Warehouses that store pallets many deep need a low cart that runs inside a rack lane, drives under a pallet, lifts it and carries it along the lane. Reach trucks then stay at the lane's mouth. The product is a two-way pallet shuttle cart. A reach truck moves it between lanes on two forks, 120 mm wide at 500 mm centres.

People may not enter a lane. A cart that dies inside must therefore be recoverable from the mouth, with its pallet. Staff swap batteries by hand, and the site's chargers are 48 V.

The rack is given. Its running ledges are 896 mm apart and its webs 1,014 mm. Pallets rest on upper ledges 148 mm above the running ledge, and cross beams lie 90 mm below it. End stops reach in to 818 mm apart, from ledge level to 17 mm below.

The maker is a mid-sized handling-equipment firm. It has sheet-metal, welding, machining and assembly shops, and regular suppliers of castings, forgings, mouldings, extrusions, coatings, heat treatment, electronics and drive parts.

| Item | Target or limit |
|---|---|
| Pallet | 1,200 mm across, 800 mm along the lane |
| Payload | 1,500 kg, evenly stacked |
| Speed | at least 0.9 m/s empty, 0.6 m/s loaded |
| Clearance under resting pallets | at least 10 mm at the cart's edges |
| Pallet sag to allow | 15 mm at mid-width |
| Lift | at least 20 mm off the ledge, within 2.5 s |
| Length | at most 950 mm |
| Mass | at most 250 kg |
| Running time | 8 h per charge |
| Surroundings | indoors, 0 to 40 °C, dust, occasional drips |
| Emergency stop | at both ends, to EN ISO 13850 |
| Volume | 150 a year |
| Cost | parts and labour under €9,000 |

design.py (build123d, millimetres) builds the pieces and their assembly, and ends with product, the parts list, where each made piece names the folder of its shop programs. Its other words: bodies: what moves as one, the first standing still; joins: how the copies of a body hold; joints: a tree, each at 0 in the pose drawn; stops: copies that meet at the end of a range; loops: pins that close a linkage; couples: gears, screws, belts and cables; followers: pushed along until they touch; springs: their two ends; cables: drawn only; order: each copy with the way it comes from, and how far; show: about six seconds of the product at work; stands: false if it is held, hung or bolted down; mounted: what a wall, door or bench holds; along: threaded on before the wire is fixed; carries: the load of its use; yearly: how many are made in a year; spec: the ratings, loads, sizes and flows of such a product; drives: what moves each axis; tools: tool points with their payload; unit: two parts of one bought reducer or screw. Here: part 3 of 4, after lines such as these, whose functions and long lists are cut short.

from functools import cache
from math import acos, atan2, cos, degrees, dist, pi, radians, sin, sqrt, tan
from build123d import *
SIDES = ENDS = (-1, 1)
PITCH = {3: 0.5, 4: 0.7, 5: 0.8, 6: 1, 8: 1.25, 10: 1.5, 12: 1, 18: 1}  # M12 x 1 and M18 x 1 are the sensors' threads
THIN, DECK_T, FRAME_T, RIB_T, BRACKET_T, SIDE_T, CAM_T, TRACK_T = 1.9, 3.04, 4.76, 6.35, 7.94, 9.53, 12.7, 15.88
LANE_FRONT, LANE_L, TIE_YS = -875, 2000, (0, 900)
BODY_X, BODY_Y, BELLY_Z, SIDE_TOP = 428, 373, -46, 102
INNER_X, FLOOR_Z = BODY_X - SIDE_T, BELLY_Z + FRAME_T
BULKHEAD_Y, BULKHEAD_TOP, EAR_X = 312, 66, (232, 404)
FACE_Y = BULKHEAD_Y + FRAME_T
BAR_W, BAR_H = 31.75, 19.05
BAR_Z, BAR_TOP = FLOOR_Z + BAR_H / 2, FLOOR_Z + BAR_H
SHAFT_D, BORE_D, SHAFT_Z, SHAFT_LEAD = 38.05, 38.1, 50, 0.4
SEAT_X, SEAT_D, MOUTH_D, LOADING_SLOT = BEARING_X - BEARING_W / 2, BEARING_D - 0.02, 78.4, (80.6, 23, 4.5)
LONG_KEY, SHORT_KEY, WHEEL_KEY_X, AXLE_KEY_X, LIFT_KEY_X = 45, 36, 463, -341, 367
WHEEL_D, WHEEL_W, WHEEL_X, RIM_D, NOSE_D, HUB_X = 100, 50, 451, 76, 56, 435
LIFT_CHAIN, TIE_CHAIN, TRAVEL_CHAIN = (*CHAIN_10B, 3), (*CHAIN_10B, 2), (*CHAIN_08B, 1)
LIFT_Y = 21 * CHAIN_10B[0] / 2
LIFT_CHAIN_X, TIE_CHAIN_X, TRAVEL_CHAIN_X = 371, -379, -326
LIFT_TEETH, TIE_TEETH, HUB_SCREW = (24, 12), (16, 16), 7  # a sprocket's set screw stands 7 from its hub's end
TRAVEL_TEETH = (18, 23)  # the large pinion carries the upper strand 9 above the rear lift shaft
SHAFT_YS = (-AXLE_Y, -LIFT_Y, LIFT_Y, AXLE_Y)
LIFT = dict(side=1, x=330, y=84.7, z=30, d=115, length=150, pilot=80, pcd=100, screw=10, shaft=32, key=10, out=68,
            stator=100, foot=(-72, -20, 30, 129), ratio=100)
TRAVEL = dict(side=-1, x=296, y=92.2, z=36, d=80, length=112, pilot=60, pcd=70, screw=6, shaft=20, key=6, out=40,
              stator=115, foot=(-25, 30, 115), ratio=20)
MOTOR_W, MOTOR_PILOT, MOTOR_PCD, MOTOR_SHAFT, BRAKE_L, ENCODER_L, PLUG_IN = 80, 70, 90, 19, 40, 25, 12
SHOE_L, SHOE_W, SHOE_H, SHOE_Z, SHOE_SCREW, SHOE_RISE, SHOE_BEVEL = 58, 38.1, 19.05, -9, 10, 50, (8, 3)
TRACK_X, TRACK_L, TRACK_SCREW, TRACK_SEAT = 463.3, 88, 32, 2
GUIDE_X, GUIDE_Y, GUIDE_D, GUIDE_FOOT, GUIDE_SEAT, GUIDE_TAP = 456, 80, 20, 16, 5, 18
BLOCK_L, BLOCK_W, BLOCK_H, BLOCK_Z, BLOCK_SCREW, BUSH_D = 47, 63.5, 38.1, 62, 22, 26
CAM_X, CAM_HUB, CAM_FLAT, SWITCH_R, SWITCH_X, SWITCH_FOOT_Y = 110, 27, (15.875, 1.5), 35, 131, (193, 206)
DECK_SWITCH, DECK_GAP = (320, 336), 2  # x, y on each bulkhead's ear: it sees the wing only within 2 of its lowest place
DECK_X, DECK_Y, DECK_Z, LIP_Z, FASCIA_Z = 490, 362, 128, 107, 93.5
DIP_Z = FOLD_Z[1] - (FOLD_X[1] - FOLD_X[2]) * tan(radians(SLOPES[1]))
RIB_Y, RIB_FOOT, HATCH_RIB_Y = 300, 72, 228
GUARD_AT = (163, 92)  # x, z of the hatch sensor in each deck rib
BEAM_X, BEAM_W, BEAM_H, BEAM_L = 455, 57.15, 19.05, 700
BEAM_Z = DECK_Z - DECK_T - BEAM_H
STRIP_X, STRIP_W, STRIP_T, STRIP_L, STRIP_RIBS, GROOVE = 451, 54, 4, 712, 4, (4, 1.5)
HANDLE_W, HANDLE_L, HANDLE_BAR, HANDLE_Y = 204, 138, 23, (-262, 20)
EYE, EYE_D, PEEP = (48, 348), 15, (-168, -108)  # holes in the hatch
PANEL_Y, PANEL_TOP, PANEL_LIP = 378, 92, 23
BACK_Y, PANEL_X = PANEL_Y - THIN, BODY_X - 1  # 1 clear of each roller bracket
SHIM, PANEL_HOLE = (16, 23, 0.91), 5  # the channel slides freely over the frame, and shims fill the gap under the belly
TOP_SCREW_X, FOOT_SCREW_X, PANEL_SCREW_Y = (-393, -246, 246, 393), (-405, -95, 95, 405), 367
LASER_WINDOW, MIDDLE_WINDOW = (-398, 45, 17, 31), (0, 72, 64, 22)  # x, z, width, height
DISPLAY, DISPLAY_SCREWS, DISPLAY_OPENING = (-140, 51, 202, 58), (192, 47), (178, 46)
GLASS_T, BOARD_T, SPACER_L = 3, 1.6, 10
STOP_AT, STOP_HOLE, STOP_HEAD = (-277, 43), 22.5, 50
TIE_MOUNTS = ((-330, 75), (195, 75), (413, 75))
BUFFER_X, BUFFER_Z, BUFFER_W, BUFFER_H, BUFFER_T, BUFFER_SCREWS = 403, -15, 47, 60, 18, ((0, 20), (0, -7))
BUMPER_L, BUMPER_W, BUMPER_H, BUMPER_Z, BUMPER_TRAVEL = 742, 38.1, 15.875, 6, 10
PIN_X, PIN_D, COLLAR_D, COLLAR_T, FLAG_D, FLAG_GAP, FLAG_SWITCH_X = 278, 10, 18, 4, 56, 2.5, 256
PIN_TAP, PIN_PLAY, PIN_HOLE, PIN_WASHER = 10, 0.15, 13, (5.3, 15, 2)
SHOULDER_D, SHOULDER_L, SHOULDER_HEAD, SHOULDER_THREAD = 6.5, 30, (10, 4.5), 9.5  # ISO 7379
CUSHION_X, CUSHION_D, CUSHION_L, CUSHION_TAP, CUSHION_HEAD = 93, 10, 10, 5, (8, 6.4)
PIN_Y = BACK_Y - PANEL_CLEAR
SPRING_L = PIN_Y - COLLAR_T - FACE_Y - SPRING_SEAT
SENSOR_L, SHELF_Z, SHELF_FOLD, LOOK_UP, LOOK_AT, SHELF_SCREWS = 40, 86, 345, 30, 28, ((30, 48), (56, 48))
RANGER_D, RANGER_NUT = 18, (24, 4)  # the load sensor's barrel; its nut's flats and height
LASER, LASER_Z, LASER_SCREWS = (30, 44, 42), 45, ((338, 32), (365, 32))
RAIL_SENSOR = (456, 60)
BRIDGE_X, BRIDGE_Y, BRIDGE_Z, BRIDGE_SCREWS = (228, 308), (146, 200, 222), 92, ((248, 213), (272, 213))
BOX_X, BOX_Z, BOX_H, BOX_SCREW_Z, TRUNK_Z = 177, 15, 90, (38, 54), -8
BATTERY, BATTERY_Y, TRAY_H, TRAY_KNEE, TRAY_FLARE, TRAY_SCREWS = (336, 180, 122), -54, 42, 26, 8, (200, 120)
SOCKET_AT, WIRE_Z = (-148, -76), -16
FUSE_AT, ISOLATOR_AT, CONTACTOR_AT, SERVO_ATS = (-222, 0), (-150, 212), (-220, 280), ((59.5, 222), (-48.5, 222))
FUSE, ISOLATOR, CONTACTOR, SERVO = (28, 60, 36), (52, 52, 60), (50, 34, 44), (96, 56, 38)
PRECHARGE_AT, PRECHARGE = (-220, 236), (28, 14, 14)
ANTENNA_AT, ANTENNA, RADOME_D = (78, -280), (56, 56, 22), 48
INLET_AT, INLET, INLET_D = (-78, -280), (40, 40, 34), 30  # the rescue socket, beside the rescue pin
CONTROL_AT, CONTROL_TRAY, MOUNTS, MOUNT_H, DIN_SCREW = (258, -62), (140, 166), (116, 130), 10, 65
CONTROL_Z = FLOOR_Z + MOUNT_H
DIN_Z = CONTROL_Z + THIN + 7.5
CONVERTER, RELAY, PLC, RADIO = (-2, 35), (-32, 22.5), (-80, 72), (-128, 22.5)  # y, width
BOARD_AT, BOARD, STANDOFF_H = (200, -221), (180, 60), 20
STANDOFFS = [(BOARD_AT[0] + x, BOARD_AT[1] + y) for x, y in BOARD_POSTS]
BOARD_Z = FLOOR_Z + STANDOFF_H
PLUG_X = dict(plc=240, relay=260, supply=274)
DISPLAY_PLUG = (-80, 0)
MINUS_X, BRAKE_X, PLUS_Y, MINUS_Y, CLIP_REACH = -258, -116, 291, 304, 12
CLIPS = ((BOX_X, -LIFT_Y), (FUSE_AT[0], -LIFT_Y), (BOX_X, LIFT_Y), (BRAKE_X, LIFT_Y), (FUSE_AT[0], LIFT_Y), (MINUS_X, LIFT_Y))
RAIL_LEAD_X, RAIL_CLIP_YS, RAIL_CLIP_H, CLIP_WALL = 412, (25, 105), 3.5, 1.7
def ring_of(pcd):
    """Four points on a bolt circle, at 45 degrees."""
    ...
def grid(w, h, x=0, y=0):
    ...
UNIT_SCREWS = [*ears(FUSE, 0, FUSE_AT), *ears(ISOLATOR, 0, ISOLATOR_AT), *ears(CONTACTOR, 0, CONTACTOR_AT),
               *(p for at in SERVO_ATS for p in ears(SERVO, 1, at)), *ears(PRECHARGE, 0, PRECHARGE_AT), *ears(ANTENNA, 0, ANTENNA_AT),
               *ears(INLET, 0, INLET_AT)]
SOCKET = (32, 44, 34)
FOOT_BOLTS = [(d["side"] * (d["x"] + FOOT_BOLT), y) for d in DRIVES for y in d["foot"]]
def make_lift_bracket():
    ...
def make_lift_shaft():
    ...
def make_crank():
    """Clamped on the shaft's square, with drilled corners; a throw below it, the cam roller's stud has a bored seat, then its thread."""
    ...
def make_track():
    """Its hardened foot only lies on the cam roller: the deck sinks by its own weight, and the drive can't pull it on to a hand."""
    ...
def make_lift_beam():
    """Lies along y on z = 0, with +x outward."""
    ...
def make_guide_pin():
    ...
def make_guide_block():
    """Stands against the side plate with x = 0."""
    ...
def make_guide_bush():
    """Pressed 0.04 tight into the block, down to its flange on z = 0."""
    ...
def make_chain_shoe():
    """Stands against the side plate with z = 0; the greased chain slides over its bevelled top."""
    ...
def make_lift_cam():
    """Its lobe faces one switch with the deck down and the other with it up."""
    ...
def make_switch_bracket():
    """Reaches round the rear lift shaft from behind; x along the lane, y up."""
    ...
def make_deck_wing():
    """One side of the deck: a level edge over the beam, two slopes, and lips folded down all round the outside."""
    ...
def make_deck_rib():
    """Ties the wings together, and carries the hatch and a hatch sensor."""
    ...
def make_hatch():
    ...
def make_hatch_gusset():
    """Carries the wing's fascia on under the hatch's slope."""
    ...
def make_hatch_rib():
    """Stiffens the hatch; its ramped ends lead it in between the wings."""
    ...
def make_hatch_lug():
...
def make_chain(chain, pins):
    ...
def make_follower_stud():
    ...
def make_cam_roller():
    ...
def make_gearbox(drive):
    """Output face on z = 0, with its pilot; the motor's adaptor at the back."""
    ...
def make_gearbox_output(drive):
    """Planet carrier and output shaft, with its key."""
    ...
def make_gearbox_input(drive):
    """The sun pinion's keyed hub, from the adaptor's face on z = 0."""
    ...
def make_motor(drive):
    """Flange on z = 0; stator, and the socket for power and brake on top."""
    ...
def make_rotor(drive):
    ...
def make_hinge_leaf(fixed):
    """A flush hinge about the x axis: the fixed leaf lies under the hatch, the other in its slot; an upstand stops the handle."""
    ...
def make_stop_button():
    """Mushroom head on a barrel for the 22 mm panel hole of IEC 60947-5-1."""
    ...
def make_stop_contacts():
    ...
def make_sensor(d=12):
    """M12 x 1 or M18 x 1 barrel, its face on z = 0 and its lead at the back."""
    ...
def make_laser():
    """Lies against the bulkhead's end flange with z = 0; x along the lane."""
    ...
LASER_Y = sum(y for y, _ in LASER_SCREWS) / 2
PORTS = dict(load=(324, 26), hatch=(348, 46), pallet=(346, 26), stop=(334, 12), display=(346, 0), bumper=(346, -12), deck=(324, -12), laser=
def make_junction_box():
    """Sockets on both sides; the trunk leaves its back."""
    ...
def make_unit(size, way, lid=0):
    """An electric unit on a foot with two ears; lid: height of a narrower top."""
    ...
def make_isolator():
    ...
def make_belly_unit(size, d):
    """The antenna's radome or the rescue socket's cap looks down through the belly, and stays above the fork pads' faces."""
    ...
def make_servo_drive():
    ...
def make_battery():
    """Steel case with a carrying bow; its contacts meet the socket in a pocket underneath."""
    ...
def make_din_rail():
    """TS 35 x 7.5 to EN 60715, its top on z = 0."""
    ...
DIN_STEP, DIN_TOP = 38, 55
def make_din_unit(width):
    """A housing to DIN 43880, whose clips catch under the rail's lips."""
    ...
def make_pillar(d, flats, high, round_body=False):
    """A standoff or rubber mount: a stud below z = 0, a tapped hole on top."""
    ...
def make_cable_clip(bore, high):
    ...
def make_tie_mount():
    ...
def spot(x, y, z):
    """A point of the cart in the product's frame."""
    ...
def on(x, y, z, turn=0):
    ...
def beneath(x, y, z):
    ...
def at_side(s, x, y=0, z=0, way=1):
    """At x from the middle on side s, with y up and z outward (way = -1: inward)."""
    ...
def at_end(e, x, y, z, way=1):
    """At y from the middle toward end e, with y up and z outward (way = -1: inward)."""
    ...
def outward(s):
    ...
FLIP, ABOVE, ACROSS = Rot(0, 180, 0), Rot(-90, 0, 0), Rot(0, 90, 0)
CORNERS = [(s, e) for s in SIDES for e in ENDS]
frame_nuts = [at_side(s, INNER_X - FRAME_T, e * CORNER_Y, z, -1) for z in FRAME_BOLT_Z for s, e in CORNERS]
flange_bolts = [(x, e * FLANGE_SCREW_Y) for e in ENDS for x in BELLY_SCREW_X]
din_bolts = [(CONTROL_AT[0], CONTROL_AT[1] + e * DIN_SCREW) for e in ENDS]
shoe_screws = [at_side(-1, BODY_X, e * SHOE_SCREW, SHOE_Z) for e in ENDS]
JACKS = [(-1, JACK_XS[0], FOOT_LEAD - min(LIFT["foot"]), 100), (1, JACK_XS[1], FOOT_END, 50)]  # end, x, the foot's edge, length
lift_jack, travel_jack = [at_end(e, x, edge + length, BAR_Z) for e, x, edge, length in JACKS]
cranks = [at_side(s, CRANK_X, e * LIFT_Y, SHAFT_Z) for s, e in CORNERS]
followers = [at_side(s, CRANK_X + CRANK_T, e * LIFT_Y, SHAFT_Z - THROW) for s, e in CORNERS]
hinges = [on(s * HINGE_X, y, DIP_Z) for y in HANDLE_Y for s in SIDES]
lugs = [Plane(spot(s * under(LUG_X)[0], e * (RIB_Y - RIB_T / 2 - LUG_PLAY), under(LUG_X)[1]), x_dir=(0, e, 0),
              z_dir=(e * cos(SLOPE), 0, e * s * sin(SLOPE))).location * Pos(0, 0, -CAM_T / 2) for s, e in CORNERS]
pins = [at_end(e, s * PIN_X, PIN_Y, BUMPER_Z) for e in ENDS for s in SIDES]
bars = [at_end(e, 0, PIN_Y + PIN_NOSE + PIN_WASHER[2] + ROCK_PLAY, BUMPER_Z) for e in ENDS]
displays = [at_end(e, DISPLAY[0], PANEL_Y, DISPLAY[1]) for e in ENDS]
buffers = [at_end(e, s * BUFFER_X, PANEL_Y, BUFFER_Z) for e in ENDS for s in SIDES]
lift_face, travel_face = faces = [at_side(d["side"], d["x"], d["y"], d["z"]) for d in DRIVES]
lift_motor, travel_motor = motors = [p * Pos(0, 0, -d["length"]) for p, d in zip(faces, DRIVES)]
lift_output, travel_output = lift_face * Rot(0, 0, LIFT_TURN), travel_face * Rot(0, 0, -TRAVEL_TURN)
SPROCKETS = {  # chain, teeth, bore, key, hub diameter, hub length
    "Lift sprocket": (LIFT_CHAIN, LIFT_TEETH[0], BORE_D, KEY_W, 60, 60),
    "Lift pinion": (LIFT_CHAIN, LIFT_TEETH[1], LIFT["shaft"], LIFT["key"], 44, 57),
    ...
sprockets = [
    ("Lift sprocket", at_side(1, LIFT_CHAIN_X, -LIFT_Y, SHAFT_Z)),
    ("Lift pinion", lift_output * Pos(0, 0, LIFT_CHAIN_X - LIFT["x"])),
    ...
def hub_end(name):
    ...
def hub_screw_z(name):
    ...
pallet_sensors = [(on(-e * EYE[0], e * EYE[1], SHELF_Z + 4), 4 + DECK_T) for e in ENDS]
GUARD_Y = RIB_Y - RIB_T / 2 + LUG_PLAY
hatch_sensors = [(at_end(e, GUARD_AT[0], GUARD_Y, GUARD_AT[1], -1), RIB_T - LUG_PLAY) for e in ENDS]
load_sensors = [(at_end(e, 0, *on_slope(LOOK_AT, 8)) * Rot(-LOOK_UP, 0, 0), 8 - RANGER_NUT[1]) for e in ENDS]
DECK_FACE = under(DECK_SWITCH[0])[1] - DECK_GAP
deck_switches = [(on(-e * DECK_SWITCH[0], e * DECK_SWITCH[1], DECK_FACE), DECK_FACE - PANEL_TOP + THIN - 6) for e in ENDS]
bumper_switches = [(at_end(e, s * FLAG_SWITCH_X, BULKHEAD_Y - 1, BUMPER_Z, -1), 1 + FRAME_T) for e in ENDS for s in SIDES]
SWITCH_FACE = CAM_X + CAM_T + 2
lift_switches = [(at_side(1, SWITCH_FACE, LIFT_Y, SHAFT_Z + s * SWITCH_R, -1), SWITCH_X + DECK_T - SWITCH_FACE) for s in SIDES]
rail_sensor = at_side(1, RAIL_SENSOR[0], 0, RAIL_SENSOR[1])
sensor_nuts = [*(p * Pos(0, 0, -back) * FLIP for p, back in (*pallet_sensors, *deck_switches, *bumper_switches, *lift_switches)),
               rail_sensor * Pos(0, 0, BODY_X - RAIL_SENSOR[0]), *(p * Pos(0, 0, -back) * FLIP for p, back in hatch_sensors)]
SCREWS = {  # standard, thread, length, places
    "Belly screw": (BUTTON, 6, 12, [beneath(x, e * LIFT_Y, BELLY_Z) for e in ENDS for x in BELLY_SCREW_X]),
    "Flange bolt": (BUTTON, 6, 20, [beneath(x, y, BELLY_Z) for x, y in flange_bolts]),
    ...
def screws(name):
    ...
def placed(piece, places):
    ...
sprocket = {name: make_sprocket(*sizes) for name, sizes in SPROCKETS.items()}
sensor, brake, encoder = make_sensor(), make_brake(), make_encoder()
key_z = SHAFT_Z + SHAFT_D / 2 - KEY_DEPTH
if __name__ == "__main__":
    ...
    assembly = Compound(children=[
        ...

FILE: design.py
        at_side(1, LIFT["x"]) * make_lift_bracket(),  # Lift bracket-1
        lift_face * make_gearbox(LIFT),  # Lift gearbox-1
        lift_output * make_gearbox_output(LIFT),  # Lift gearbox output-1
        lift_motor * make_gearbox_input(LIFT),  # Lift gearbox input-1
        lift_motor * make_motor(LIFT),  # Lift motor-1
        lift_motor * make_rotor(LIFT),  # Lift rotor-1
        lift_motor * Pos(0, 0, -LIFT["stator"]) * brake,  # Lift brake-1
        lift_motor * Pos(0, 0, -LIFT["stator"] - BRAKE_L) * encoder,  # Lift encoder-1
        *placed(make_washer(8.4, 16, 1.6), [on(x, y, FLOOR_Z + BRACKET_T) for x, y in FOOT_BOLTS]),  # Foot washer
        *placed(make_nut(8, 13, 6.8, 2.4), [on(x, y, FLOOR_Z + BRACKET_T + 1.6) for x, y in FOOT_BOLTS]),  # Foot nut
        lift_jack * make_jack_screw(JACKS[0][3]),  # Lift jack screw-1
        travel_jack * make_jack_screw(JACKS[1][3]),  # Travel jack screw-1
        *placed(make_nut(8, 13, 6.8), [at_end(e, x, LIFT_Y + BAR_W / 2, BAR_Z) for e, x, *_ in JACKS]),  # Jack nut
        at_side(-1, INNER_X, 0, SHOE_Z, -1) * make_chain_shoe(),  # Chain shoe-1
        *placed(make_washer(8.4, 16, 1.6), shoe_screws),  # Shoe washer
        *[p * sprocket[n] for n, p in sprockets if n == "Lift sprocket"],  # Lift sprocket
        *[p * sprocket[n] for n, p in sprockets if n == "Lift pinion"],  # Lift pinion
        *[p * sprocket[n] for n, p in sprockets if n == "Tie sprocket"],  # Tie sprocket
        *[p * sprocket[n] for n, p in sprockets if n == "Axle sprocket"],  # Axle sprocket
        *[p * sprocket[n] for n, p in sprockets if n == "Travel pinion"],  # Travel pinion
        at_side(1, LIFT_CHAIN_X) * make_chain(LIFT_CHAIN, LIFT_PINS),  # Lift chain-1
        at_side(1, TIE_CHAIN_X) * make_chain(TIE_CHAIN, TIE_PINS),  # Tie chain-1
        at_side(1, TRAVEL_CHAIN_X) * make_chain(TRAVEL_CHAIN, TRAVEL_PINS),  # Travel chain-1
        *placed(make_lift_shaft(), [on(0, e * LIFT_Y, SHAFT_Z) for e in ENDS]),  # Lift shaft
        on(LIFT_KEY_X, -LIFT_Y, key_z) * make_key(LONG_KEY),  # Lift key-1
        *placed(make_locking_bush(), [p * Pos(0, 0, hub_end(n)) for n, p in sprockets if n == "Tie sprocket"]),  # Locking bush
        *placed(make_crank(), cranks),  # Crank
        *placed(make_follower_stud(), followers),  # Cam roller stud
        *placed(make_cam_roller(), [p * Pos(0, 0, 0.6) for p in followers]),  # Cam roller

        at_side(1, CAM_X, LIFT_Y, SHAFT_Z) * make_lift_cam(),  # Lift cam-1
        at_side(1, SWITCH_X) * make_switch_bracket(),  # Switch bracket-1
        *placed(make_guide_block(), [on(s * BODY_X, e * GUIDE_Y, BLOCK_Z, outward(s)) for s, e in CORNERS]),  # Guide block
        *placed(make_guide_bush(), [on(s * GUIDE_X, e * GUIDE_Y, BLOCK_Z + BLOCK_H) for s, e in CORNERS]),  # Guide bush
        *placed(make_guide_pin(), [on(s * GUIDE_X, e * GUIDE_Y, GUIDE_FOOT) for s, e in CORNERS]),  # Guide pin
        *placed(make_washer(8.4, 24, 2), [beneath(s * GUIDE_X, e * GUIDE_Y, GUIDE_FOOT) for s, e in CORNERS]),  # Pin collar
        *placed(make_track(), [at_side(s, TRACK_X - TRACK_T / 2, e * LIFT_Y) for s, e in CORNERS]),  # Track
        *placed(make_lift_beam(), [on(s * BEAM_X, 0, BEAM_Z, outward(s)) for s in SIDES]),  # Lift beam
        *placed(make_deck_wing(), [on(0, 0, 0, outward(s)) for s in SIDES]),  # Deck wing
        *placed(make_deck_rib(), [at_end(-1, 0, -e * RIB_Y - RIB_T / 2, 0) for e in ENDS]),  # Deck rib
        *placed(make_grip_strip(), [on(s * STRIP_X, 0, DECK_Z) for s in SIDES]),  # Grip strip
        on(0, 0, 0) * make_hatch(),  # Hatch-1
        *placed(make_hatch_rib(), [at_end(e, 0, HATCH_RIB_Y, 0) for e in ENDS]),  # Hatch rib
        *placed(make_hatch_lug(), lugs),  # Hatch lug
        *placed(make_hatch_gusset(), [at_end(e, 0, DECK_Y - DECK_T * (s != e), 0, -s * e) for s, e in CORNERS]),  # Hatch gusset
        *placed(make_hinge_leaf(True), hinges),  # Hinge base
        *placed(make_hinge_leaf(False), hinges),  # Hinge leaf
        *placed(make_handle(), [on(0, y, DIP_Z) for y in HANDLE_Y]),  # Handle
        at_end(-1, 0, PANEL_Y, 0) * make_front_panel(),  # Front panel-1
        at_end(1, 0, PANEL_Y, 0) * make_rear_panel(),  # Rear panel-1
        *placed(make_panel_shim(), [on(x, e * PANEL_SCREW_Y, BELLY_Z - SHIM[2], outward(e)) for e in ENDS for x in FOOT_SCREW_X]),  # Panel shim
        *placed(make_display_window(), displays),  # Display window
        *placed(make_nut(3, 5.5, SPACER_L), [p * Pos(u, v, -THIN - SPACER_L) for p in displays for u, v in grid(*DISPLAY_SCREWS)]),  # Display spacer
        *placed(make_display_board(), [p * Pos(0, 0, -THIN - SPACER_L - BOARD_T) for p in displays]),  # Display board
        *placed(make_sensor_window(), [at_end(e, MIDDLE_WINDOW[0], BACK_Y - GLASS_T, MIDDLE_WINDOW[1]) for e in ENDS]),  # Sensor window
        *placed(make_stop_button(), [at_end(e, STOP_AT[0], PANEL_Y, STOP_AT[1]) for e in ENDS]),  # Stop button
        *placed(make_stop_contacts(), [at_end(e, STOP_AT[0], BACK_Y, STOP_AT[1]) for e in ENDS]),  # Stop contacts
        *placed(make_tie_mount(), [at_end(e, x, BACK_Y, z) for e in ENDS for x, z in TIE_MOUNTS]),  # Tie mount
        *placed(make_buffer(), buffers),  # Buffer
        *placed(make_nut(5, 8, 4.7, 1.5), [p * Pos(u, v, -THIN) * FLIP for p in buffers for u, v in BUFFER_SCREWS]),  # Buffer nut
        *placed(make_bumper_bar(), bars),  # Bumper bar
        *placed(make_cushion(), [p * Pos(s * CUSHION_X, 0, CUSHION_SEAT) for p in bars for s in SIDES]),  # Bumper cushion
        *placed(make_washer(*PIN_WASHER), [p * Pos(0, 0, PIN_NOSE) for p in pins]),  # Bumper washer
        *placed(make_shoulder_screw(), [p * Pos(0, 0, PIN_NOSE + PIN_WASHER[2]) for p in pins]),  # Bumper screw
        *placed(make_bumper_pin(), pins),  # Bumper pin
        *placed(make_bumper_spring(), [p * Pos(0, 0, -COLLAR_T - SPRING_L) for p in pins]),  # Bumper spring
        *placed(make_bumper_guide(), [p * Pos(0, 0, -SLEEVE_L) for p in pins]),  # Bumper guide
        *placed(make_bumper_flag(), [p * Pos(0, 0, PIN_TAIL - DECK_T) for p in pins]),  # Bumper flag
        *placed(make_sensor_bracket(), [at_end(e, 0, FACE_Y, 0) for e in ENDS]),  # Sensor bracket
        *[p * sensor for p, _ in pallet_sensors],  # Pallet sensor
        *[p * sensor for p, _ in hatch_sensors],  # Hatch sensor
        *placed(make_sensor(RANGER_D), [p for p, _ in load_sensors]),  # Load sensor
        *placed(make_nut(RANGER_D, *RANGER_NUT), [p * Pos(0, 0, -back) * FLIP for p, back in load_sensors]),  # Load sensor nut
        *[p * sensor for p, _ in deck_switches],  # Deck switch
        *[p * sensor for p, _ in bumper_switches],  # Bumper switch
        *[p * sensor for p, _ in lift_switches],  # Lift switch
        rail_sensor * sensor,  # Rail sensor-1
        *placed(make_nut(12, 18, 6), sensor_nuts),  # Sensor nut
        *placed(make_laser(), [at_side(-1, INNER_X - FRAME_T, e * LASER_Y, 0, -1) for e in ENDS]),  # Laser
        *placed(make_washer(4.3, 9, 0.8), [p * FLIP for p in SCREWS["Laser screw"][3]]),  # Laser washer
        *placed(make_junction_box(), [at_end(e, BOX_X, FACE_Y, 0) for e in ENDS]),  # Junction box
        on(0, BATTERY_Y, FLOOR_Z) * make_battery_tray(),  # Battery tray-1
        on(*SOCKET_AT, FLOOR_Z + THIN) * make_unit(SOCKET, 1),  # Battery socket-1
        on(0, BATTERY_Y, FLOOR_Z + THIN) * make_battery(),  # Battery-1
        on(*FUSE_AT, FLOOR_Z) * make_unit(FUSE, 0),  # Main fuse-1
        on(*ISOLATOR_AT, FLOOR_Z) * make_isolator(),  # Main switch-1
        on(*CONTACTOR_AT, FLOOR_Z) * make_unit(CONTACTOR, 0, 8),  # Contactor-1
        on(*PRECHARGE_AT, FLOOR_Z) * make_unit(PRECHARGE, 0),  # Precharge resistor-1
        on(*ANTENNA_AT, FLOOR_Z) * make_belly_unit(ANTENNA, RADOME_D),  # Antenna-1
        on(*INLET_AT, FLOOR_Z) * make_belly_unit(INLET, INLET_D),  # Rescue socket-1
        *placed(make_servo_drive(), [on(*at, FLOOR_Z) for at in SERVO_ATS]),  # Servo drive
        *placed(make_pillar(4, 15, MOUNT_H, True), [on(x, y, FLOOR_Z) for x, y in grid(*MOUNTS, *CONTROL_AT)]),  # Rubber mount
        on(*CONTROL_AT, CONTROL_Z) * make_control_tray(),  # Control tray-1
        on(*CONTROL_AT, DIN_Z) * make_din_rail(),  # DIN rail-1
        on(CONTROL_AT[0], CONVERTER[0], DIN_Z) * make_din_unit(CONVERTER[1]),  # Converter-1
        on(CONTROL_AT[0], RELAY[0], DIN_Z) * make_din_unit(RELAY[1]),  # Safety relay-1
        on(CONTROL_AT[0], PLC[0], DIN_Z) * make_din_unit(PLC[1]),  # PLC-1
        on(CONTROL_AT[0], RADIO[0], DIN_Z) * make_din_unit(RADIO[1]),  # Radio receiver-1
        *placed(make_pillar(3, 5.5, STANDOFF_H), [on(x, y, FLOOR_Z) for x, y in STANDOFFS]),  # Standoff
        on(*BOARD_AT, BOARD_Z) * make_distribution_board(),  # Distribution board-1
        on(*BOARD_AT, FLOOR_Z) * make_board_cover(),  # Board cover-1
        *placed(make_cable_clip(8.6, WIRE_Z - BAR_TOP), [on(x, y, BAR_TOP) for x, y in CLIPS]),  # Cable clip
        *placed(make_cable_clip(3, RAIL_CLIP_H), [on(RAIL_LEAD_X, y, FLOOR_Z, 180) for y in RAIL_CLIP_YS]),  # Small cable clip
        on(0, 0, 0) * make_cable_bridge(),  # Cable bridge-1
        *screws("Belly screw"),  # Belly screw
        *screws("Flange bolt"),  # Flange bolt
        *placed(make_nut(6, 10, 5.2, 1.8), [on(x, y, FLOOR_Z + FRAME_T) for x, y in flange_bolts]),  # Flange nut
        *screws("Shoe screw"),  # Shoe screw
        *screws("Rescue screw"),  # Rescue screw
        *screws("Bar screw"),  # Bar screw
        *screws("Bulkhead screw"),  # Bulkhead screw
        *screws("Corner bolt"),  # Corner bolt
        *screws("Corner screw"),  # Corner screw
        *placed(make_nut(8, 13, 6.8, 2.4), frame_nuts),  # Frame nut
        *screws("Housing screw"),  # Housing screw
        *screws("Bearing set screw"),  # Bearing set screw
        *screws("Hub set screw"),  # Hub set screw
        *screws("Wheel screw"),  # Wheel screw
        *screws("Crank screw"),  # Crank screw
        *screws("Block screw"),  # Block screw
        *screws("Beam screw"),  # Beam screw
        *screws("Collar screw"),  # Collar screw
        *screws("Strip screw"),  # Strip screw
        *screws("Hinge screw"),  # Hinge screw
        *screws("Spindle screw"),  # Spindle screw
        *screws("Corner block screw"),  # Corner block screw
        *screws("Lift gearbox screw"),  # Lift gearbox screw
        *screws("Travel gearbox screw"),  # Travel gearbox screw
        *screws("Motor screw"),  # Motor screw
        *screws("Foot bolt"),  # Foot bolt
        *screws("Panel screw"),  # Panel screw
        *screws("Buffer screw"),  # Buffer screw
        *screws("Display screw"),  # Display screw
        *screws("Board screw"),  # Board screw
        *screws("Tie mount screw"),  # Tie mount screw
        *screws("Cushion screw"),  # Cushion screw
        *screws("Flag screw"),  # Flag screw
        *screws("Shelf screw"),  # Shelf screw
        *screws("Laser screw"),  # Laser screw
        *screws("Box screw"),  # Box screw
        *screws("Tray screw"),  # Tray screw
        *screws("Clip screw"),  # Clip screw
        *screws("Socket screw"),  # Socket screw
        *screws("Unit screw"),  # Unit screw
        *screws("Control screw"),  # Control screw
        *screws("Rail screw"),  # Rail screw
        *placed(make_nut(4, 7, 3.2, 1.8), [beneath(x, y, CONTROL_Z) for x, y in din_bolts]),  # Rail nut
        *screws("Switch screw"),  # Switch screw
        *placed(make_washer(4.3, 9, 0.8), [p * FLIP for p in SCREWS["Switch screw"][3]]),  # Switch washer
    ])


# ---------------------------------------------------------------- product

def made(name, material, finish):
    return {name: {"folder": name.lower().replace(" ", "_"), "material": material, "finish": finish}}


def bought(name, what, finish, grams=None, threads=(), **more):
    return {name: {"bought": what, "finish": finish, **({"grams": grams} if grams else {}),
                   **({"threads": list(threads)} if threads else {}), **more}}


def thread(d, start, end, male=False, pitch=None):
    return {"male": male, "d": d, "pitch": pitch or PITCH[d], "from": list(start), "to": list(end)}


def copies(name, *numbers):
    return [f"{name}-{n}" for n in numbers]


def span(name, first, last):
    return copies(name, *range(first, last + 1))


def put(names, way=(0, 0, 1), travel=160):
    return {"put": [names] if isinstance(names, str) else names, "from": list(way), "travel": travel}


def group(name, *steps):
    return {"group": name, "steps": [{"put": [s]} if isinstance(s, str) else s for s in steps]}


UP, DOWN, RIGHT, LEFT, FRONT, REAR = (0, 0, 1), (0, 0, -1), (1, 0, 0), (-1, 0, 0), (0, -1, 0), (0, 1, 0)
ORANGE, ZINC, STEEL, BLACK, BRIGHT = "#f26a21 paint", "zinc steel", "steel", "black plastic", "aluminium"
S235, S355, C45, CRMO, TURNING = "mild steel S235", "structural steel S355", "steel C45", "alloy steel 42CrMo4", "free-cutting steel 11SMnPb30"
STAINLESS, GALVANISED, ALLOY, POM = "stainless steel 304", "galvanised steel DX51D", "aluminium 6061-T6", "acetal (POM)"
BARREL, RANGER_BARREL = ([thread(d, (0, 0, 0), (0, 0, 6 - SENSOR_L), True)] for d in (12, RANGER_D))


def drive_pieces(name, drive, motor, gearbox, grams):
    back = -drive["length"]
    holes = [*(thread(drive["screw"], (u, v, 0), (u, v, -18)) for u, v in ring_of(drive["pcd"])),
             *(thread(6, (u, v, back), (u, v, back + 14)) for u, v in ring_of(MOTOR_PCD))]
    return {**bought(f"{name} gearbox", gearbox, "dark grey paint", grams[0], holes), **bought(f"{name} gearbox output", gearbox, STEEL, grams[1]),
            **bought(f"{name} gearbox input", gearbox, STEEL, 180), **bought(f"{name} motor", motor, "black paint", grams[2]),
            **bought(f"{name} rotor", motor, STEEL, grams[3]), **bought(f"{name} brake", motor, "dark grey paint", 700),
            **bought(f"{name} encoder", motor, BLACK, 150)}


def sprocket_piece(name, grams):
    chain, teeth, bore, key, hub_d, _ = SPROCKETS[name]
    z, size = hub_screw_z(name), f"{'08B' if chain is TRAVEL_CHAIN else '10B'}-{chain[-1]}"
    return bought(name, f"sprocket ISO 606 {size}, {teeth} hardened teeth, bore {bore} {'with keyway' if key else 'H8'}",
                  "blackened steel", grams, [thread(6, (hub_d / 2, 0, z), (bore / 2, 0, z))] if key else (), material=C45)


def drive_steps(name, k, s, sprocket, set_screw, bolts):
    """A motor, its gearbox, bracket and pinion are built up on the bench and set in as one."""
    out, back = (s, 0, 0), (-s, 0, 0)
    turn = radians(LIFT_TURN if s > 0 else -TRAVEL_TURN)
    return [
        group(f"{name} drive", f"{name} bracket-1",
              put([f"{name} gearbox{part}-1" for part in ("", " output", " input")], back, 80),
              put(span(f"{name} gearbox screw", 1, 4), out, 40),
              put([f"{name} {part}-1" for part in ("motor", "rotor", "brake", "encoder")], back, 50),
              put(span("Motor screw", 4 * k - 3, 4 * k), back, 180),
              put(sprocket, out, 60), put(set_screw, (0, s * cos(turn), sin(turn)), 30)),
        {"put": [f"@{name} drive"], "path": [[0, 0, 30], [0, -3.5, 0], [0, 0, 160]] if s > 0 else [[0, 0, 12], [0, -30, 0], [0, 0, 160]]},
        put(span("Foot bolt", *bolts), DOWN, 40), put(span("Foot washer", *bolts), UP, 25),
        put(span("Foot nut", *bolts), UP, 25)]


def jack_steps(k, screw, e):
    """A jack screw, with its lock nut run up to the head, goes into its cross bar on the bench."""
    return [group(f"jack {k}", screw, put(f"Jack nut-{k}", (0, -e, 0), 110)), put(f"@jack {k}", (0, e, 0), 110)]


def side_group(k, s):
    """A side plate with its four bearings; k counts the sides."""
    inward, first = (-s, 0, 0), 4 * k - 3
    swing = lambda y: {"turn": {"at": spot(s * SEAT_X, y, SHAFT_Z), "axis": list(REAR), "angle": 90}}
    return group(f"side {k}", f"Side plate-{k}", put(span("Bearing housing", first, 4 * k), inward, 30),
                 put(span("Housing screw", 16 * k - 15, 16 * k), inward, 40),
                 *(put([f"Bearing outer ring-{n}", f"Bearing inner ring-{n}"], inward, 60) | swing(y) for n, y in enumerate(SHAFT_YS, first)))


def frame_nut_steps(first, s):
    """The nuts of one side come in at the open ends."""
    return [{"put": [f"Frame nut-{n}"], "path": [[-s * 14, 0, 0], [0, e * 60, 0]]} for n, e in enumerate(ENDS, first)]


def side_steps(k, s):
    out, pair, four = (s, 0, 0), (2 * k - 1, 2 * k), (4 * k - 3, 4 * k)
    steps = [put(span("Crank", *pair), out, 40), put(span("Crank screw", *pair), (0, s, 0), 50), put(span("Axle key", *pair), UP, 60)]
    for n in pair:
        steps += [group(f"wheel {n}", f"Wheel hub-{n}", put(f"Tyre-{n}", out, 60)), put(f"@wheel {n}", out, 70),
                  put([f"Cam roller stud-{n}", f"Cam roller-{n}"], out, 50)]
    steps += [put(span("Wheel cap", *pair), out, 30), put(span("Wheel screw", *pair), out, 40),
              put(span("Roller bracket", *pair), out, 60), put([*span("Corner bolt", *pair), *span("Corner screw", *pair)], out, 50),
              *frame_nut_steps(pair[0] + 4, s)]
    for n in pair:
        steps += [group(f"roller {n}", f"Guide roller-{n}", put([f"Roller bearing outer ring-{n}", f"Roller bearing inner ring-{n}"], DOWN, 20),
                        put(f"Roller circlip-{n}", DOWN, 20), put(f"Roller spindle-{n}", UP, 20),
                        put(f"Spindle washer-{n + 4}", DOWN, 20), put(f"Spindle screw-{n + 4}", DOWN, 20)),
                  put(f"@roller {n}", DOWN, 90)]
    # the guide blocks come on their pins, which line them up before they are screwed to the side plate
    guides = [step for n in pair for step in (group(f"guide {n}", f"Guide block-{n}", put(f"Guide bush-{n}", UP, 50)), put(f"@guide {n}", DOWN, 100))]
    return [*steps, put(span("Spindle washer", *pair), UP, 20), put(span("Spindle screw", *pair), UP, 20),
            group(f"beam {k}", f"Lift beam-{k}", put([*span("Guide pin", *pair), *span("Track", *pair)], DOWN, 20),
                  put(span("Beam screw", 6 * k - 5, 6 * k), UP, 40), *guides,
                  put(span("Pin collar", *pair), DOWN, 20), put(span("Collar screw", *pair), DOWN, 30)),
            put(f"@beam {k}", UP, 120), put(span("Block screw", *four), out, 70)]


def bulkhead_steps(k, e):
    out, back, pair = (0, e, 0), (0, -e, 0), (2 * k - 1, 2 * k)
    ahead = (0, e * cos(radians(LOOK_UP)), sin(radians(LOOK_UP)))
    return [
        group(f"sensors {k}", f"Sensor bracket-{k}", put(f"Load sensor-{k}", ahead, 50), put(f"Load sensor nut-{k}", ahead, 20)),
        group(f"bulkhead {k}", f"Bulkhead-{k}", put(span("Bumper guide", *pair), out, 20), put(f"@sensors {k}", out, 60),
              put(span("Shelf screw", *pair), out, 20), put(f"Pallet sensor-{k}", UP, 50), put(f"Sensor nut-{k}", DOWN, 40),
              put(span("Bumper switch", *pair), out, 50), put(span("Sensor nut", pair[0] + 4, pair[1] + 4), out, 50),
              put(f"Deck switch-{k}", UP, 50), put(f"Sensor nut-{k + 2}", UP, 40),
              put(f"Junction box-{k}", out, 60), put(span("Box screw", *pair), out, 50),
              put(f"Laser-{k}", out, 60), put(span("Laser washer", *pair), RIGHT, 20), put(span("Laser screw", *pair), RIGHT, 45),
              put(span("Bumper spring", *pair), out, 70), put(span("Bumper pin", *pair), out, 80),
              put(span("Bumper flag", *pair), back, 20), put(span("Flag screw", *pair), back, 20)),
        put(f"@bulkhead {k}"), put(span("Flange bolt", 4 * k - 3, 4 * k), DOWN, 30),
        {"put": span("Flange nut", 4 * k - 3, 4 * k), "path": [[0, 0, 13], [0, e * 60, 0]]}]


def panel_steps(k, e, panel):
    out, back, pair, four = (0, e, 0), (0, -e, 0), (2 * k - 1, 2 * k), (4 * k - 3, 4 * k)
    return [
        group(f"panel {k}", panel, put(f"Sensor window-{k}", back, 30), put(span("Tie mount", 3 * k - 2, 3 * k), back, 30),
              put(span("Tie mount screw", 3 * k - 2, 3 * k), out, 20), put(f"Display window-{k}", out, 20),
              put(span("Display screw", *four), out, 20), put(span("Display spacer", *four), back, 20),
              put(f"Display board-{k}", back, 30), put(span("Board screw", *four), back, 20),
              put(f"Stop button-{k}", out, 30), put(f"Stop contacts-{k}", back, 30),
              put(span("Buffer", *pair), out, 20), put(span("Buffer screw", *four), out, 30), put(span("Buffer nut", *four), back, 30)),
        put(f"@panel {k}", out, 80), put(span("Panel screw", *four), UP, 20),
        {"put": span("Panel shim", *four), "path": [[0, -e * 20, 0], [0, 0, -30]]}, put(span("Panel screw", four[0] + 8, four[1] + 8), DOWN, 20),
        group(f"bar {k}", f"Bumper bar-{k}", put(span("Bumper cushion", *pair), back, 20), put(span("Cushion screw", *pair), out, 40)),
        put(span("Bumper washer", *pair), out, 20), put(f"@bar {k}", out, 40), put(span("Bumper screw", *pair), out, 50),
        put(span("Corner block", *pair), out, 30), put(span("Corner block screw", *four), out, 30)]


def lowered(name, shift):
    """A shaft comes down beside its bearing and is then pushed into it."""
    return {"put": [name], "path": [[shift, 0, 0], [0, 0, 160]]}


def cable(d, finish, *corners):
    """A cable on the chassis that runs straight from corner to corner, with bends of 3.5 diameters' radius."""
    p = [Vector(*spot(*c)) for c in corners]
    ways = [(b - a).normalized() for a, b in zip(p, p[1:])]
    through = [(p[0], ways[0])]
    for corner, a, b in zip(p[1:], ways, ways[1:]):
        reach = 3.5 * d * tan(radians(a.get_angle(b)) / 2)
        through += [(corner - a * reach, a), (corner + b * reach, b)]
    through.append((p[-1], ways[-1]))
    return {"d": d, "finish": finish, "through": [["chassis", [round(v, 2) for v in q], [round(v, 3) for v in w]] for q, w in through]}


RED, BLUE, GREY, YELLOW, SERVO_LEAD = "red rubber", "black rubber", "grey rubber", "yellow rubber", "orange rubber"


def hatch_lead(e):
    """From a hatch sensor on the deck to the junction box, in a loop that opens as the deck rises."""
    (x, z), (y, low), loop = GUARD_AT, PORTS["hatch"], 105
    way = [("deck", x, GUARD_Y + SENSOR_L, z, (0, e, 0)), ("deck", x - 11, y, z, LEFT), ("chassis", loop - (z - low) / 2, y, (z + low) / 2, DOWN),
           ("chassis", loop, y, low, RIGHT), ("chassis", BOX_X - 22, y, low, RIGHT)]
    return {"d": 3, "finish": YELLOW, "through": [[body, spot(u, e * v, w), list(heading)] for body, u, v, w, heading in way]}


def end_cables(e):
    """The leads of one end, from its devices to its junction box."""
    lead = lambda finish, *corners: cable(3, finish, *((x, e * y, z) for x, y, z in corners))
    port = lambda name, side=-1: (BOX_X + 22 * side, *PORTS[name])
    tail, bend = on_slope(LOOK_AT, 8 - SENSOR_L), on_slope(LOOK_AT, -1 - SENSOR_L)
    eye, switch_y, plug = -e * EYE[0], BULKHEAD_Y - 1 + SENSOR_L, (DISPLAY[0] - e * DISPLAY_PLUG[0], DISPLAY[1] + DISPLAY_PLUG[1])
    (by, bz), (sy, sz), (dy, dz), (ly, lz) = (PORTS[n] for n in ("bumper", "stop", "display", "laser"))
    laser_x, deck_x = FRAME_T + LASER[0] / 2 - INNER_X, -e * DECK_SWITCH[0]
    return [
        lead(GREY, (0, *tail), (0, *bend), (0, bend[0], PORTS["load"][1] - 5), (100, bend[0], PORTS["load"][1] - 5), (125, *PORTS["load"]), port("load")),
        lead(GREY, (eye, EYE[1], SHELF_Z + 4 - SENSOR_L), (eye, EYE[1], PORTS["pallet"][1]), (120, *PORTS["pallet"]), port("pallet")),
        hatch_lead(e),
        lead(GREY, (deck_x, DECK_SWITCH[1], DECK_FACE - SENSOR_L), (deck_x, DECK_SWITCH[1], 45), (deck_x, PORTS["deck"][0], 15),
             (deck_x, *PORTS["deck"]), port("deck", -e)),
        lead(YELLOW, (STOP_AT[0] + 18, 342, STOP_AT[1]), (-235, 342, STOP_AT[1]), (-200, sy, sz), port("stop")),
        cable(4.5, GREY, (plug[0], e * (BACK_Y - SPACER_L - BOARD_T), plug[1]), (plug[0], e * dy, plug[1]), (plug[0], e * dy, dz),
              (BOX_X - 22, e * dy, dz)),
        *(lead(YELLOW, (s * FLAG_SWITCH_X, switch_y, BUMPER_Z), (s * FLAG_SWITCH_X, 364, BUMPER_Z), (s * 232, 364, bz + 4),
               (s * 214 if s > 0 else -190, by, bz), port("bumper", s)) for s in SIDES),
        lead(GREY, (laser_x + 8, ly, LASER_Z - LASER[2] / 2), (laser_x + 8, ly, lz), port("laser")),
    ]


STEP_Z, HEAD_Z, LANE_Z, LOW_Z, OVER_Z = DIN_Z + DIN_STEP, DIN_Z + DIN_TOP, 96, -30, 82
LIFT_SERVO_X, SERVO_Y = SERVO_ATS[0]
SERVO_LID, SERVO_END, SERVO_BACK = FLOOR_Z + SERVO[2], LIFT_SERVO_X + SERVO[0] / 2, SERVO_Y + SERVO[1] / 2
SERVO_TOP, CONTACTOR_END = SERVO_LID + 10, CONTACTOR_AT[0] + CONTACTOR[0] / 2
BOARD_TOP, TAIL_X = BOARD_Z + BOARD_T, SWITCH_FACE + SENSOR_L


def motor_cables(drive):
    """Power with the brake's pair, and the encoder's lead, from a motor over the rear lift shaft to its servo drive."""
    z, back = drive["z"] + MOTOR_W / 2 + 6, drive["x"] - drive["length"] - drive["stator"]
    rise = [(drive["y"] + 38, z), (drive["y"] + 62, OVER_Z)] if z < OVER_Z else []
    way = [(drive["y"] + 15, z), *rise, (SERVO_Y - 6, OVER_Z), (SERVO_Y - 6, SERVO_TOP)]
    return [cable(d, finish, *((drive["side"] * x, *p) for p in way))
            for d, finish, x in ((10, SERVO_LEAD, back + PLUG_IN), (6, "green rubber", back - BRAKE_L - ENCODER_L + PLUG_IN))]


def to_control(d, finish, start, x, y, z=STEP_Z):
    """From the rear bay up, over the lift gearbox, and down on a terminal of the control tray."""
    return cable(d, finish, *start, (x, start[-1][1], LANE_Z), (x, y, LANE_Z), (x, y, z))


def rail_lead():
    """Down the side plate, through its two clips, over the rear cross bar, and up the cable bridge to the PLC."""
    x, z, low, rise = RAIL_LEAD_X, RAIL_SENSOR[1], FLOOR_Z + RAIL_CLIP_H, BRIDGE_Y[1] + 12
    tail = RAIL_SENSOR[0] - SENSOR_L
    way = [(tail, 0, z), (tail - 11, 0, z), (tail - 11, 0, z - 14), (x, 0, z - 30), (x, 0, low), (x, RAIL_CLIP_YS[1] + 12, low),
           (x, LIFT_Y - BAR_W / 2 - 6, WIRE_Z), (x, rise, WIRE_Z), (PLUG_X["plc"], rise, WIRE_Z)]
    return to_control(3, GREY, way, PLUG_X["plc"], PLC[0] + 25, HEAD_Z)


def to_drives(finish, start, y, x):
    """A 10 mm2 lead behind the servo drives; like each of them, it runs straight for 20 at least before its plug or terminal."""
    return cable(6, finish, *start, (start[-1][0], y, WIRE_Z), (x, y, WIRE_Z), (x, SERVO_BACK, WIRE_Z))

# Supply rails
#   48 V: 30 Ah pack (100 A peak) > socket > 63 A slow fuse > main switch > 100 A contactor > both servo drives, on 10 mm2.
#         Travel and lift are interlocked, so the peak is the travel motor's 62 A, for two seconds. A 100 ohm resistor across
#         the contactor charges the drives (4 mF, 2 s) before it closes.
#   24 V: 100 W converter (4 A), fed from the main switch's fused tap > distribution board, whose fuses feed PLC, radio,
#         safety relay and the two ends; and > the drives' logic, encoders and brakes, so that a stop loses no position.
#   Rescue: a hand-held 24 V pack (1 A, a hold-to-run button for each brake) > rescue socket in the belly > four cores > the brake
#         coils' terminals, behind the drives' open relay contacts. It needs no pack, fuse, converter, PLC or radio of the cart.
#         Drive 1 has its dynamic brake linked in: while it gives no torque, or has no supply, a relay shorts the lift motor's
#         windings. Drive 2 has that link open, so a dead cart rolls freely.
# Loads and inputs
#   Lift motor 750 W, its brake and encoder: servo drive 1, by a 4 x 2.5 + 2 x 0.5 mm2 cable and an encoder lead.
#   Travel motor 1000 W, its brake and encoder: servo drive 2, likewise. Both drives take their orders from the PLC by CAN;
#   one link carries CAN, safe torque off and 24 V on from drive 1 to drive 2, and the lift brake's rescue pair back.
#   Safety relay's inputs, each of two channels, through junction boxes, trunks and board: the stop buttons and hatch sensors
#   in series, so nothing moves with the hatch off; the front bumper's two switches in series; the rear bumper's. The junction
#   box feeds each switch's two inputs from the outputs of the one before it, so either flag alone opens both channels.
#   Safety relay's outputs: at once, the drives' quick stop, which brakes into the pack; 0.5 s later, safe torque off on both
#   channels, which closes the brakes, and the contactor's coil. Its mirror contact must have closed before a reset.
#   The PLC reads the relay, and resets it on the handset's order. A bumper that stays pressed is then passed over for 3 s, in
#   which the PLC backs away from it at 100 mm/s.
#   Lasers and load sensors (4 to 20 mA), pallet sensors, deck switches, displays: junction box, trunk, board, PLC. Lift switches,
#   rail sensor: straight to the PLC. The deck counts as down only when the cam's switch and both deck switches say so;
#   if they differ for 1 s, the cart stays where it is and reports a fault.
#   Radio: four cores to the PLC (24 V, 0 V and a serial pair), and a coaxial lead to the antenna in the belly.
# Along the lane
#   A cart that is set down in a lane creeps at 100 mm/s until the rail sensor finds a home mark, 60 before the stop, and counts from
#   there; the slow-down mark, 500 before that, brings it back to creep. The lasers slow it for a cart ahead.
#   A load sensor times its beam, which passes under the carried pallet, to the stored one: the gap is 0.87 x range - 34, whatever the
#   colour. It reads the load from 1.7 m, the pallet's middle block from 360 to 110, and the encoder counts on to a gap of 50.
#   A dead cart is towed out by its rescue pin with the travel brake held open; a raised pallet rides along, and the truck lifts it off.
#   One that stopped in mid-stroke is let down by holding the lift brake open: it sinks slowly against the dynamic brake.
#   The lane is closed to people: the bumpers report a touch, and their stroke is no stopping distance.
# Each lead ends in a keyed plug or on a screw terminal; the plugs and the cable ties are left undrawn
CABLES = [
    cable(6, RED, (SOCKET_AT[0] - SOCKET[0] / 2, SOCKET_AT[1] + 10, WIRE_Z), (FUSE_AT[0], SOCKET_AT[1] + 10, WIRE_Z), (FUSE_AT[0], FUSE_AT[1] - FUSE[1] / 2, WIRE_Z)),
    cable(6, RED, (FUSE_AT[0], FUSE_AT[1] + FUSE[1] / 2, WIRE_Z), (FUSE_AT[0], ISOLATOR_AT[1], WIRE_Z), (ISOLATOR_AT[0] - ISOLATOR[0] / 2, ISOLATOR_AT[1], WIRE_Z)),
    cable(6, RED, (ISOLATOR_AT[0], ISOLATOR_AT[1] + ISOLATOR[1] / 2, WIRE_Z), (ISOLATOR_AT[0], CONTACTOR_AT[1], WIRE_Z), (CONTACTOR_END, CONTACTOR_AT[1], WIRE_Z)),
    cable(6, RED, (CONTACTOR_END, PLUS_Y, WIRE_Z), (-84, PLUS_Y, WIRE_Z), (-84, SERVO_BACK, WIRE_Z)),
    to_drives(BLUE, [(SOCKET_AT[0] - SOCKET[0] / 2, SOCKET_AT[1] - 10, WIRE_Z), (MINUS_X, SOCKET_AT[1] - 10, WIRE_Z)], MINUS_Y, -70),
    to_drives(BLUE, [(-30, SERVO_BACK, WIRE_Z)], MINUS_Y, 44), to_drives(RED, [(-16, SERVO_BACK, WIRE_Z)], PLUS_Y, 30),
    cable(6, YELLOW, *((x, 242, z) for x, z in ((-18, SERVO_LID), (-18, 36), (28, 36), (28, SERVO_LID)))),
    *(cable(2, RED, (PRECHARGE_AT[0] + s * 9, PRECHARGE_AT[1] + PRECHARGE[1] / 2, LOW_Z), (PRECHARGE_AT[0] + s * 9, CONTACTOR_AT[1] - CONTACTOR[1] / 2, LOW_Z))
      for s in SIDES),
    *motor_cables(LIFT), *motor_cables(TRAVEL),
    to_control(3, RED, [(ISOLATOR_AT[0] + ISOLATOR[0] / 2, 232, 12), (299, 232, 12)], 299, CONVERTER[0]),
    to_control(4, YELLOW, [(CONTACTOR_END, 270, -4), (285, 270, -4), (285, 222, -4)], 285, RELAY[0]),
    # from servo drive 1: the converter's return, 24 V, quick stop and safe torque off, CAN
    *(to_control(d, finish, [(SERVO_END, start, LOW_Z), (x, start, LOW_Z)], x, y, z) for d, finish, start, x, y, z in (
        (3, BLUE, 241, 292, CONVERTER[0], STEP_Z), (3, RED, 237, 266, CONVERTER[0], HEAD_Z), (4, YELLOW, 226, 250, RELAY[0], HEAD_Z),
        (4, "violet rubber", 219, 231, PLC[0] + 25, STEP_Z))),
    cable(3, BLUE, (*ANTENNA_AT, FLOOR_Z + ANTENNA[2]), (*ANTENNA_AT, 12), (ANTENNA_AT[0], -LIFT_Y, 12), (200, -LIFT_Y, 12), (200, RADIO[0], 12),
          (200, RADIO[0], 40), (222, RADIO[0], 40), (222, RADIO[0], STEP_Z)),
    cable(5, GREY, (INLET_AT[0] - INLET[0] / 2, INLET_AT[1], WIRE_Z), (FUSE_AT[0], INLET_AT[1], WIRE_Z), (FUSE_AT[0], -140, WIRE_Z), (-195, -105, -5),
          (-195, -50, -5), (-195, -20, WIRE_Z), (-195, 140, WIRE_Z), (BRAKE_X, 140, WIRE_Z), (BRAKE_X, SERVO_Y, WIRE_Z),
          (SERVO_ATS[1][0] - SERVO[0] / 2, SERVO_Y, WIRE_Z)),
    to_control(3, GREY, [(TAIL_X, LIFT_Y, SHAFT_Z - SWITCH_R), (224, LIFT_Y, SHAFT_Z - SWITCH_R), (224, 195, SHAFT_Z - SWITCH_R)], 224, PLC[0] + 25),
    cable(3, GREY, (TAIL_X, LIFT_Y, SHAFT_Z + SWITCH_R), (217, LIFT_Y, SHAFT_Z + SWITCH_R), (217, 125, LANE_Z), (217, PLC[0] + 25, LANE_Z), (217, PLC[0] + 25, STEP_Z)),
    rail_lead(),
    *(cable(d, finish, (292, a, STEP_Z), (292, a, STEP_Z + 20), (292, b, STEP_Z + 20), (292, b, STEP_Z))
      for d, finish, a, b in ((5, GREY, RADIO[0], PLC[0] - 11), (3, YELLOW, RELAY[0], PLC[0] + 22))),
    *(cable(d, finish, (x, y, HEAD_Z), (x, y, OVER_Z), (x, BOARD_AT[1], OVER_Z), (x, BOARD_AT[1], BOARD_TOP))
      for d, finish, x, y in ((7, GREY, PLUG_X["plc"], PLC[0]), (5, YELLOW, PLUG_X["relay"], RELAY[0]), (5, RED, PLUG_X["supply"], CONVERTER[0]))),
    cable(8, GREY, (BOX_X, 10 - FACE_Y, TRUNK_Z), (BOX_X, -292, TRUNK_Z), (BOX_X, -265, WIRE_Z), (BOX_X, BOARD_AT[1] - BOARD[1] / 2, WIRE_Z)),
    cable(8, GREY, (BOX_X, FACE_Y - 10, TRUNK_Z), (BOX_X, 292, TRUNK_Z), (BOX_X, 265, WIRE_Z), (BOX_X, BOARD_AT[1] + BOARD[1] / 2, WIRE_Z)),
    *end_cables(-1), *end_cables(1),
]

BUFFER_Y, ROCK_Y = PANEL_Y + BUFFER_T, PIN_Y + PIN_NOSE + PIN_WASHER[2] + SHOULDER_L / 2
RUN = [LANE_FRONT + BUFFER_Y, LANE_FRONT + LANE_L - BUFFER_Y]  # a real lane is 40 m and more
MOTOR_RPM, PEAK, EFFICIENCY = 3000, 2.5, 0.88
TRAVEL_RATIO = TRAVEL["ratio"] * TRAVEL_TEETH[0] / TRAVEL_TEETH[1]
LIFT_RATIO = LIFT["ratio"] * LIFT_TEETH[0] / LIFT_TEETH[1]
PULL = round(3.18 * TRAVEL_RATIO * EFFICIENCY / (WHEEL_D / 2000))  # N at the rails, from the 1000 W motor
LIFT_TORQUE = round(2.39 * LIFT_RATIO * EFFICIENCY)  # N m at the cranks, from the 750 W motor
LIFT_LIMIT = 500  # N m at the cranks, set in the servo drive: 250 N m and 8.2 kN of chain pull at the gearbox
LANE = [*span("Rail", 1, 2), *span("Rail stop", 1, 4), *span("Rail tie", 1, 2)]


def axle_body(k):
    n = (k, k + 2)
    return [f"Axle-{k}", *copies("Bearing inner ring", 3 * k - 2, 3 * k + 2), *copies("Bearing set screw", 3 * k - 2, 3 * k + 2),
            *(c for name in ("Axle key", "Wheel hub", "Tyre", "Wheel cap", "Wheel screw") for c in copies(name, *n))]


def shaft_body(k):
    return [f"Lift shaft-{k}", *copies("Bearing inner ring", k + 1, k + 5), *copies("Bearing set screw", k + 1, k + 5),
            f"Tie sprocket-{k}", f"Locking bush-{k}", *(c for name in ("Crank", "Crank screw", "Cam roller stud") for c in copies(name, k, k + 2))]


def hinge(name, carrier, at, axis=RIGHT, **more):
    return {"name": name, "type": "hinge", "on": carrier, "moves": name, "at": spot(*at), "axis": list(axis), **more}


def slide(name, carrier, moves, at, axis, low, high, **more):
    return {"name": name, "type": "slide", "on": carrier, "moves": moves, "at": spot(*at), "axis": list(axis), "range": [low, high], **more}


def copies_in(steps):
    return [c for s in steps for c in (copies_in(s["steps"]) if "group" in s else s["put"]) if c[0] != "@"]


ORDER = [
    group(
        "cart", "Belly-1",
        group("front bar", "Cross bar-1", put("Frame dowel-1", LEFT, 20), put("Frame dowel-3", RIGHT, 20), *jack_steps(1, "Lift jack screw-1", -1)),
        group("rear bar", "Cross bar-2", put("Frame dowel-2", LEFT, 20), put("Frame dowel-4", RIGHT, 20), *jack_steps(2, "Travel jack screw-1", 1)),
        put("@front bar"), put("@rear bar"), put(span("Belly screw", 1, 8), DOWN, 30), put("Rescue pin-1"), put(span("Rescue screw", 1, 2), DOWN, 30),
        *bulkhead_steps(1, -1), *bulkhead_steps(2, 1),
        put("Battery tray-1"), put(span("Tray screw", 1, 4)), put("Battery socket-1"), put(span("Socket screw", 1, 2)),
        put(["Main fuse-1", "Main switch-1", "Contactor-1", "Precharge resistor-1", "Antenna-1", "Rescue socket-1", *span("Servo drive", 1, 2),
             *span("Cable clip", 1, len(CLIPS))]),
        put(span("Unit screw", 1, len(UNIT_SCREWS) + len(CLIPS))), put([*span("Rubber mount", 1, 4), *span("Standoff", 1, 6)]),
        put(span("Small cable clip", 1, 2)), put(span("Clip screw", 1, 2)),
        group("controls", "Control tray-1", put("DIN rail-1"), put(span("Rail screw", 1, 2)), put(span("Rail nut", 1, 2), DOWN, 20)),
        put("@controls"), put("Distribution board-1"), put([*span("Control screw", 1, 4), *span("Board screw", 9, 14)]),
        put(["Converter-1", "Safety relay-1", "PLC-1", "Radio receiver-1"]), put("Board cover-1"), put(span("Tray screw", 7, 8)),
        side_group(1, -1), put("@side 1", LEFT, 60), put([*span("Bar screw", 1, 2), *span("Bulkhead screw", 1, 2)], LEFT, 40),
        *frame_nut_steps(1, -1),
        # the locking bushes are drawn tight once the tie chain is on and all four cranks hang down
        group("front shaft", "Lift shaft-1", put("Locking bush-1", LEFT, 130), put("Tie sprocket-1", LEFT, 130), put("Lift key-1", UP, 20),
              put("Lift sprocket-1", RIGHT, 130), put("Hub set screw-1", REAR, 30)),
        group("rear shaft", "Lift shaft-2", put("Lift cam-1", RIGHT, 360), put("Hub set screw-5", UP, 20), put("Locking bush-2", LEFT, 130),
              put("Tie sprocket-2", LEFT, 130)),
        group("rear axle", "Axle-2", put("Axle key-5", UP, 20), put("Axle sprocket-1", LEFT, 180), put("Hub set screw-3", REAR, 30)),
        # the fixture's V-rests hold the four shafts in line until the second side plate is on
        lowered("@front shaft", 65), lowered("@rear shaft", 65), lowered("Axle-1", 100), lowered("@rear axle", 130),
        side_group(2, 1), put("@side 2", RIGHT, 110), put([*span("Bar screw", 3, 4), *span("Bulkhead screw", 3, 4)], RIGHT, 40),
        *frame_nut_steps(3, 1),
        put(span("Bearing set screw", 1, 8), UP, 20), put("Rail sensor-1", RIGHT, 50), put("Sensor nut-11", RIGHT, 30),
        group("switches", "Switch bracket-1", put(span("Lift switch", 1, 2), RIGHT, 50), put(span("Sensor nut", 9, 10), RIGHT, 40)),
        {"put": ["@switches"], "path": [[0, 31, 0], [0, 0, 160]]}, put(span("Switch washer", 1, 2)), put(span("Switch screw", 1, 2)),
        *drive_steps("Lift", 1, 1, "Lift pinion-1", "Hub set screw-2", (1, 4)),
        *drive_steps("Travel", 2, -1, "Travel pinion-1", "Hub set screw-4", (5, 7)),
        put("Cable bridge-1"), put(span("Tray screw", 5, 6)),
        put("Chain shoe-1"), put(span("Shoe washer", 1, 2), LEFT, 20), put(span("Shoe screw", 1, 2), LEFT, 40),
        *({"put": [f"{name} chain-1"], "in_place": "threaded"} for name in ("Lift", "Tie", "Travel")),
        *side_steps(1, -1), *side_steps(2, 1), *panel_steps(1, -1, "Front panel-1"), *panel_steps(2, 1, "Rear panel-1"),
        group("deck", "Deck rib-1", put("Deck wing-1"), put("Deck rib-2", DOWN), put("Deck wing-2"),
              *(put(copy, (0, e, 0), 45) for k, e in enumerate(ENDS, 1) for copy in (f"Hatch sensor-{k}", f"Sensor nut-{k + 11}"))),
        put("@deck"),
        put(span("Grip strip", 1, 2), UP, 20), put(span("Strip screw", 1, 10), UP, 30), put(span("Fork pad", 1, 2), DOWN, 20), put("Battery-1"),
        group("hatch", "Hatch-1", put([*span("Hatch rib", 1, 2), *span("Hatch gusset", 1, 4), *span("Hatch lug", 1, 4)], DOWN, 30),
              *(put([f"Hinge base-{n}", f"Hinge leaf-{n}"], DOWN, 30) for n in range(1, 5)),
              put(span("Handle", 1, 2), UP, 20), put(span("Hinge screw", 1, 8), DOWN, 20)),
        put("@hatch", UP, 60)),
    {"put": span("Rail tie", 1, 2)}, put(span("Rail", 1, 2)), put(span("Rail stop", 1, 2), FRONT, 40), put(span("Rail stop", 3, 4), REAR, 40),
    put("@cart", UP, 250),
]

MOVING = {
    "front axle": axle_body(1),
    "rear axle": [*axle_body(2), "Axle key-5", "Axle sprocket-1", "Hub set screw-3"],
    "travel output": ["Travel gearbox output-1", "Travel pinion-1", "Hub set screw-4"],
    "travel rotor": ["Travel rotor-1", "Travel gearbox input-1"],
    "lift": [*shaft_body(1), "Lift key-1", "Lift sprocket-1", "Hub set screw-1"],
    "rear lift shaft": [*shaft_body(2), "Lift cam-1", "Hub set screw-5"],
    "lift output": ["Lift gearbox output-1", "Lift pinion-1", "Hub set screw-2"],
    "lift rotor": ["Lift rotor-1", "Lift gearbox input-1"],
    **{f"cam roller {n}": [f"Cam roller-{n}"] for n in range(1, 5)},
    **{f"guide roller {n}": [f"Guide roller-{n}", f"Roller bearing outer ring-{n}", f"Roller circlip-{n}"] for n in range(1, 5)},
    "deck": [*(c for name in ("Lift beam", "Deck wing", "Deck rib", "Grip strip", "Hatch sensor") for c in span(name, 1, 2)),
             *(c for name in ("Track", "Guide pin", "Pin collar", "Collar screw") for c in span(name, 1, 4)),
             *span("Beam screw", 1, 12), *span("Strip screw", 1, 10), *span("Sensor nut", 12, 13)],
    "hatch": ["Hatch-1", *span("Hatch rib", 1, 2), *span("Hatch gusset", 1, 4), *span("Hatch lug", 1, 4), *span("Hinge base", 1, 4)],
    **{f"handle {k}": [f"Handle-{k}", *span("Hinge leaf", 2 * k - 1, 2 * k), *span("Hinge screw", 4 * k - 3, 4 * k)] for k in (1, 2)},
    **{f"bumper {k}": [f"Bumper bar-{k}", *span("Bumper cushion", 2 * k - 1, 2 * k), *span("Cushion screw", 2 * k - 1, 2 * k)] for k in (1, 2)},
    **{f"bumper pin {n}": [f"{name}-{n}" for name in ("Bumper pin", "Bumper washer", "Bumper screw", "Bumper flag", "Flag screw")] for n in range(1, 5)},
    "battery": ["Battery-1"],
}
CHASSIS = [c for c in copies_in(ORDER) if c not in LANE and not any(c in body for body in MOVING.values())]

INSERT_BEARING, ROLLER_BEARING = "self-aligning insert ball bearing SB208-24, 38.1 x 80 x 18, sealed", "ball bearing 6201-2RS, 12 x 32 x 10"
CAM_FOLLOWER, FLUSH_HINGE = "needle cam follower KRV 32, crowned R 500, stud M12 x 1.5", "flush hinge 24 x 44 with a stop at 80 degrees, weld-on base"
SAFETY_SWITCH = "inductive safety switch M12, 24 V, two inputs and two outputs, for wiring in series"
PROXIMITY = "inductive proximity switch M12, 24 V, 4 mm"

product = {
    "name": "Pallet shuttle",
    "yearly": 150,
    "pieces": {
        **made("Belly", S355, ZINC), **made("Fork pad", "rubber NBR", "black rubber"), **made("Side plate", S355, ZINC),
        **made("Bulkhead", S235, ZINC), **made("Cross bar", S235, ZINC), **made("Rescue pin", TURNING, ZINC),
        **made("Bearing housing", S355, ZINC), **made("Axle", CRMO, STEEL), **made("Wheel hub", C45, ZINC),
        **made("Wheel cap", TURNING, ZINC), **made("Roller bracket", ALLOY, BRIGHT),
        **made("Roller spindle", TURNING, STEEL), **made("Guide roller", POM, BLACK), **made("Corner block", POM, BLACK),
        **made("Travel bracket", S355, ZINC), **made("Lift bracket", S355, ZINC), **made("Lift shaft", CRMO, STEEL),
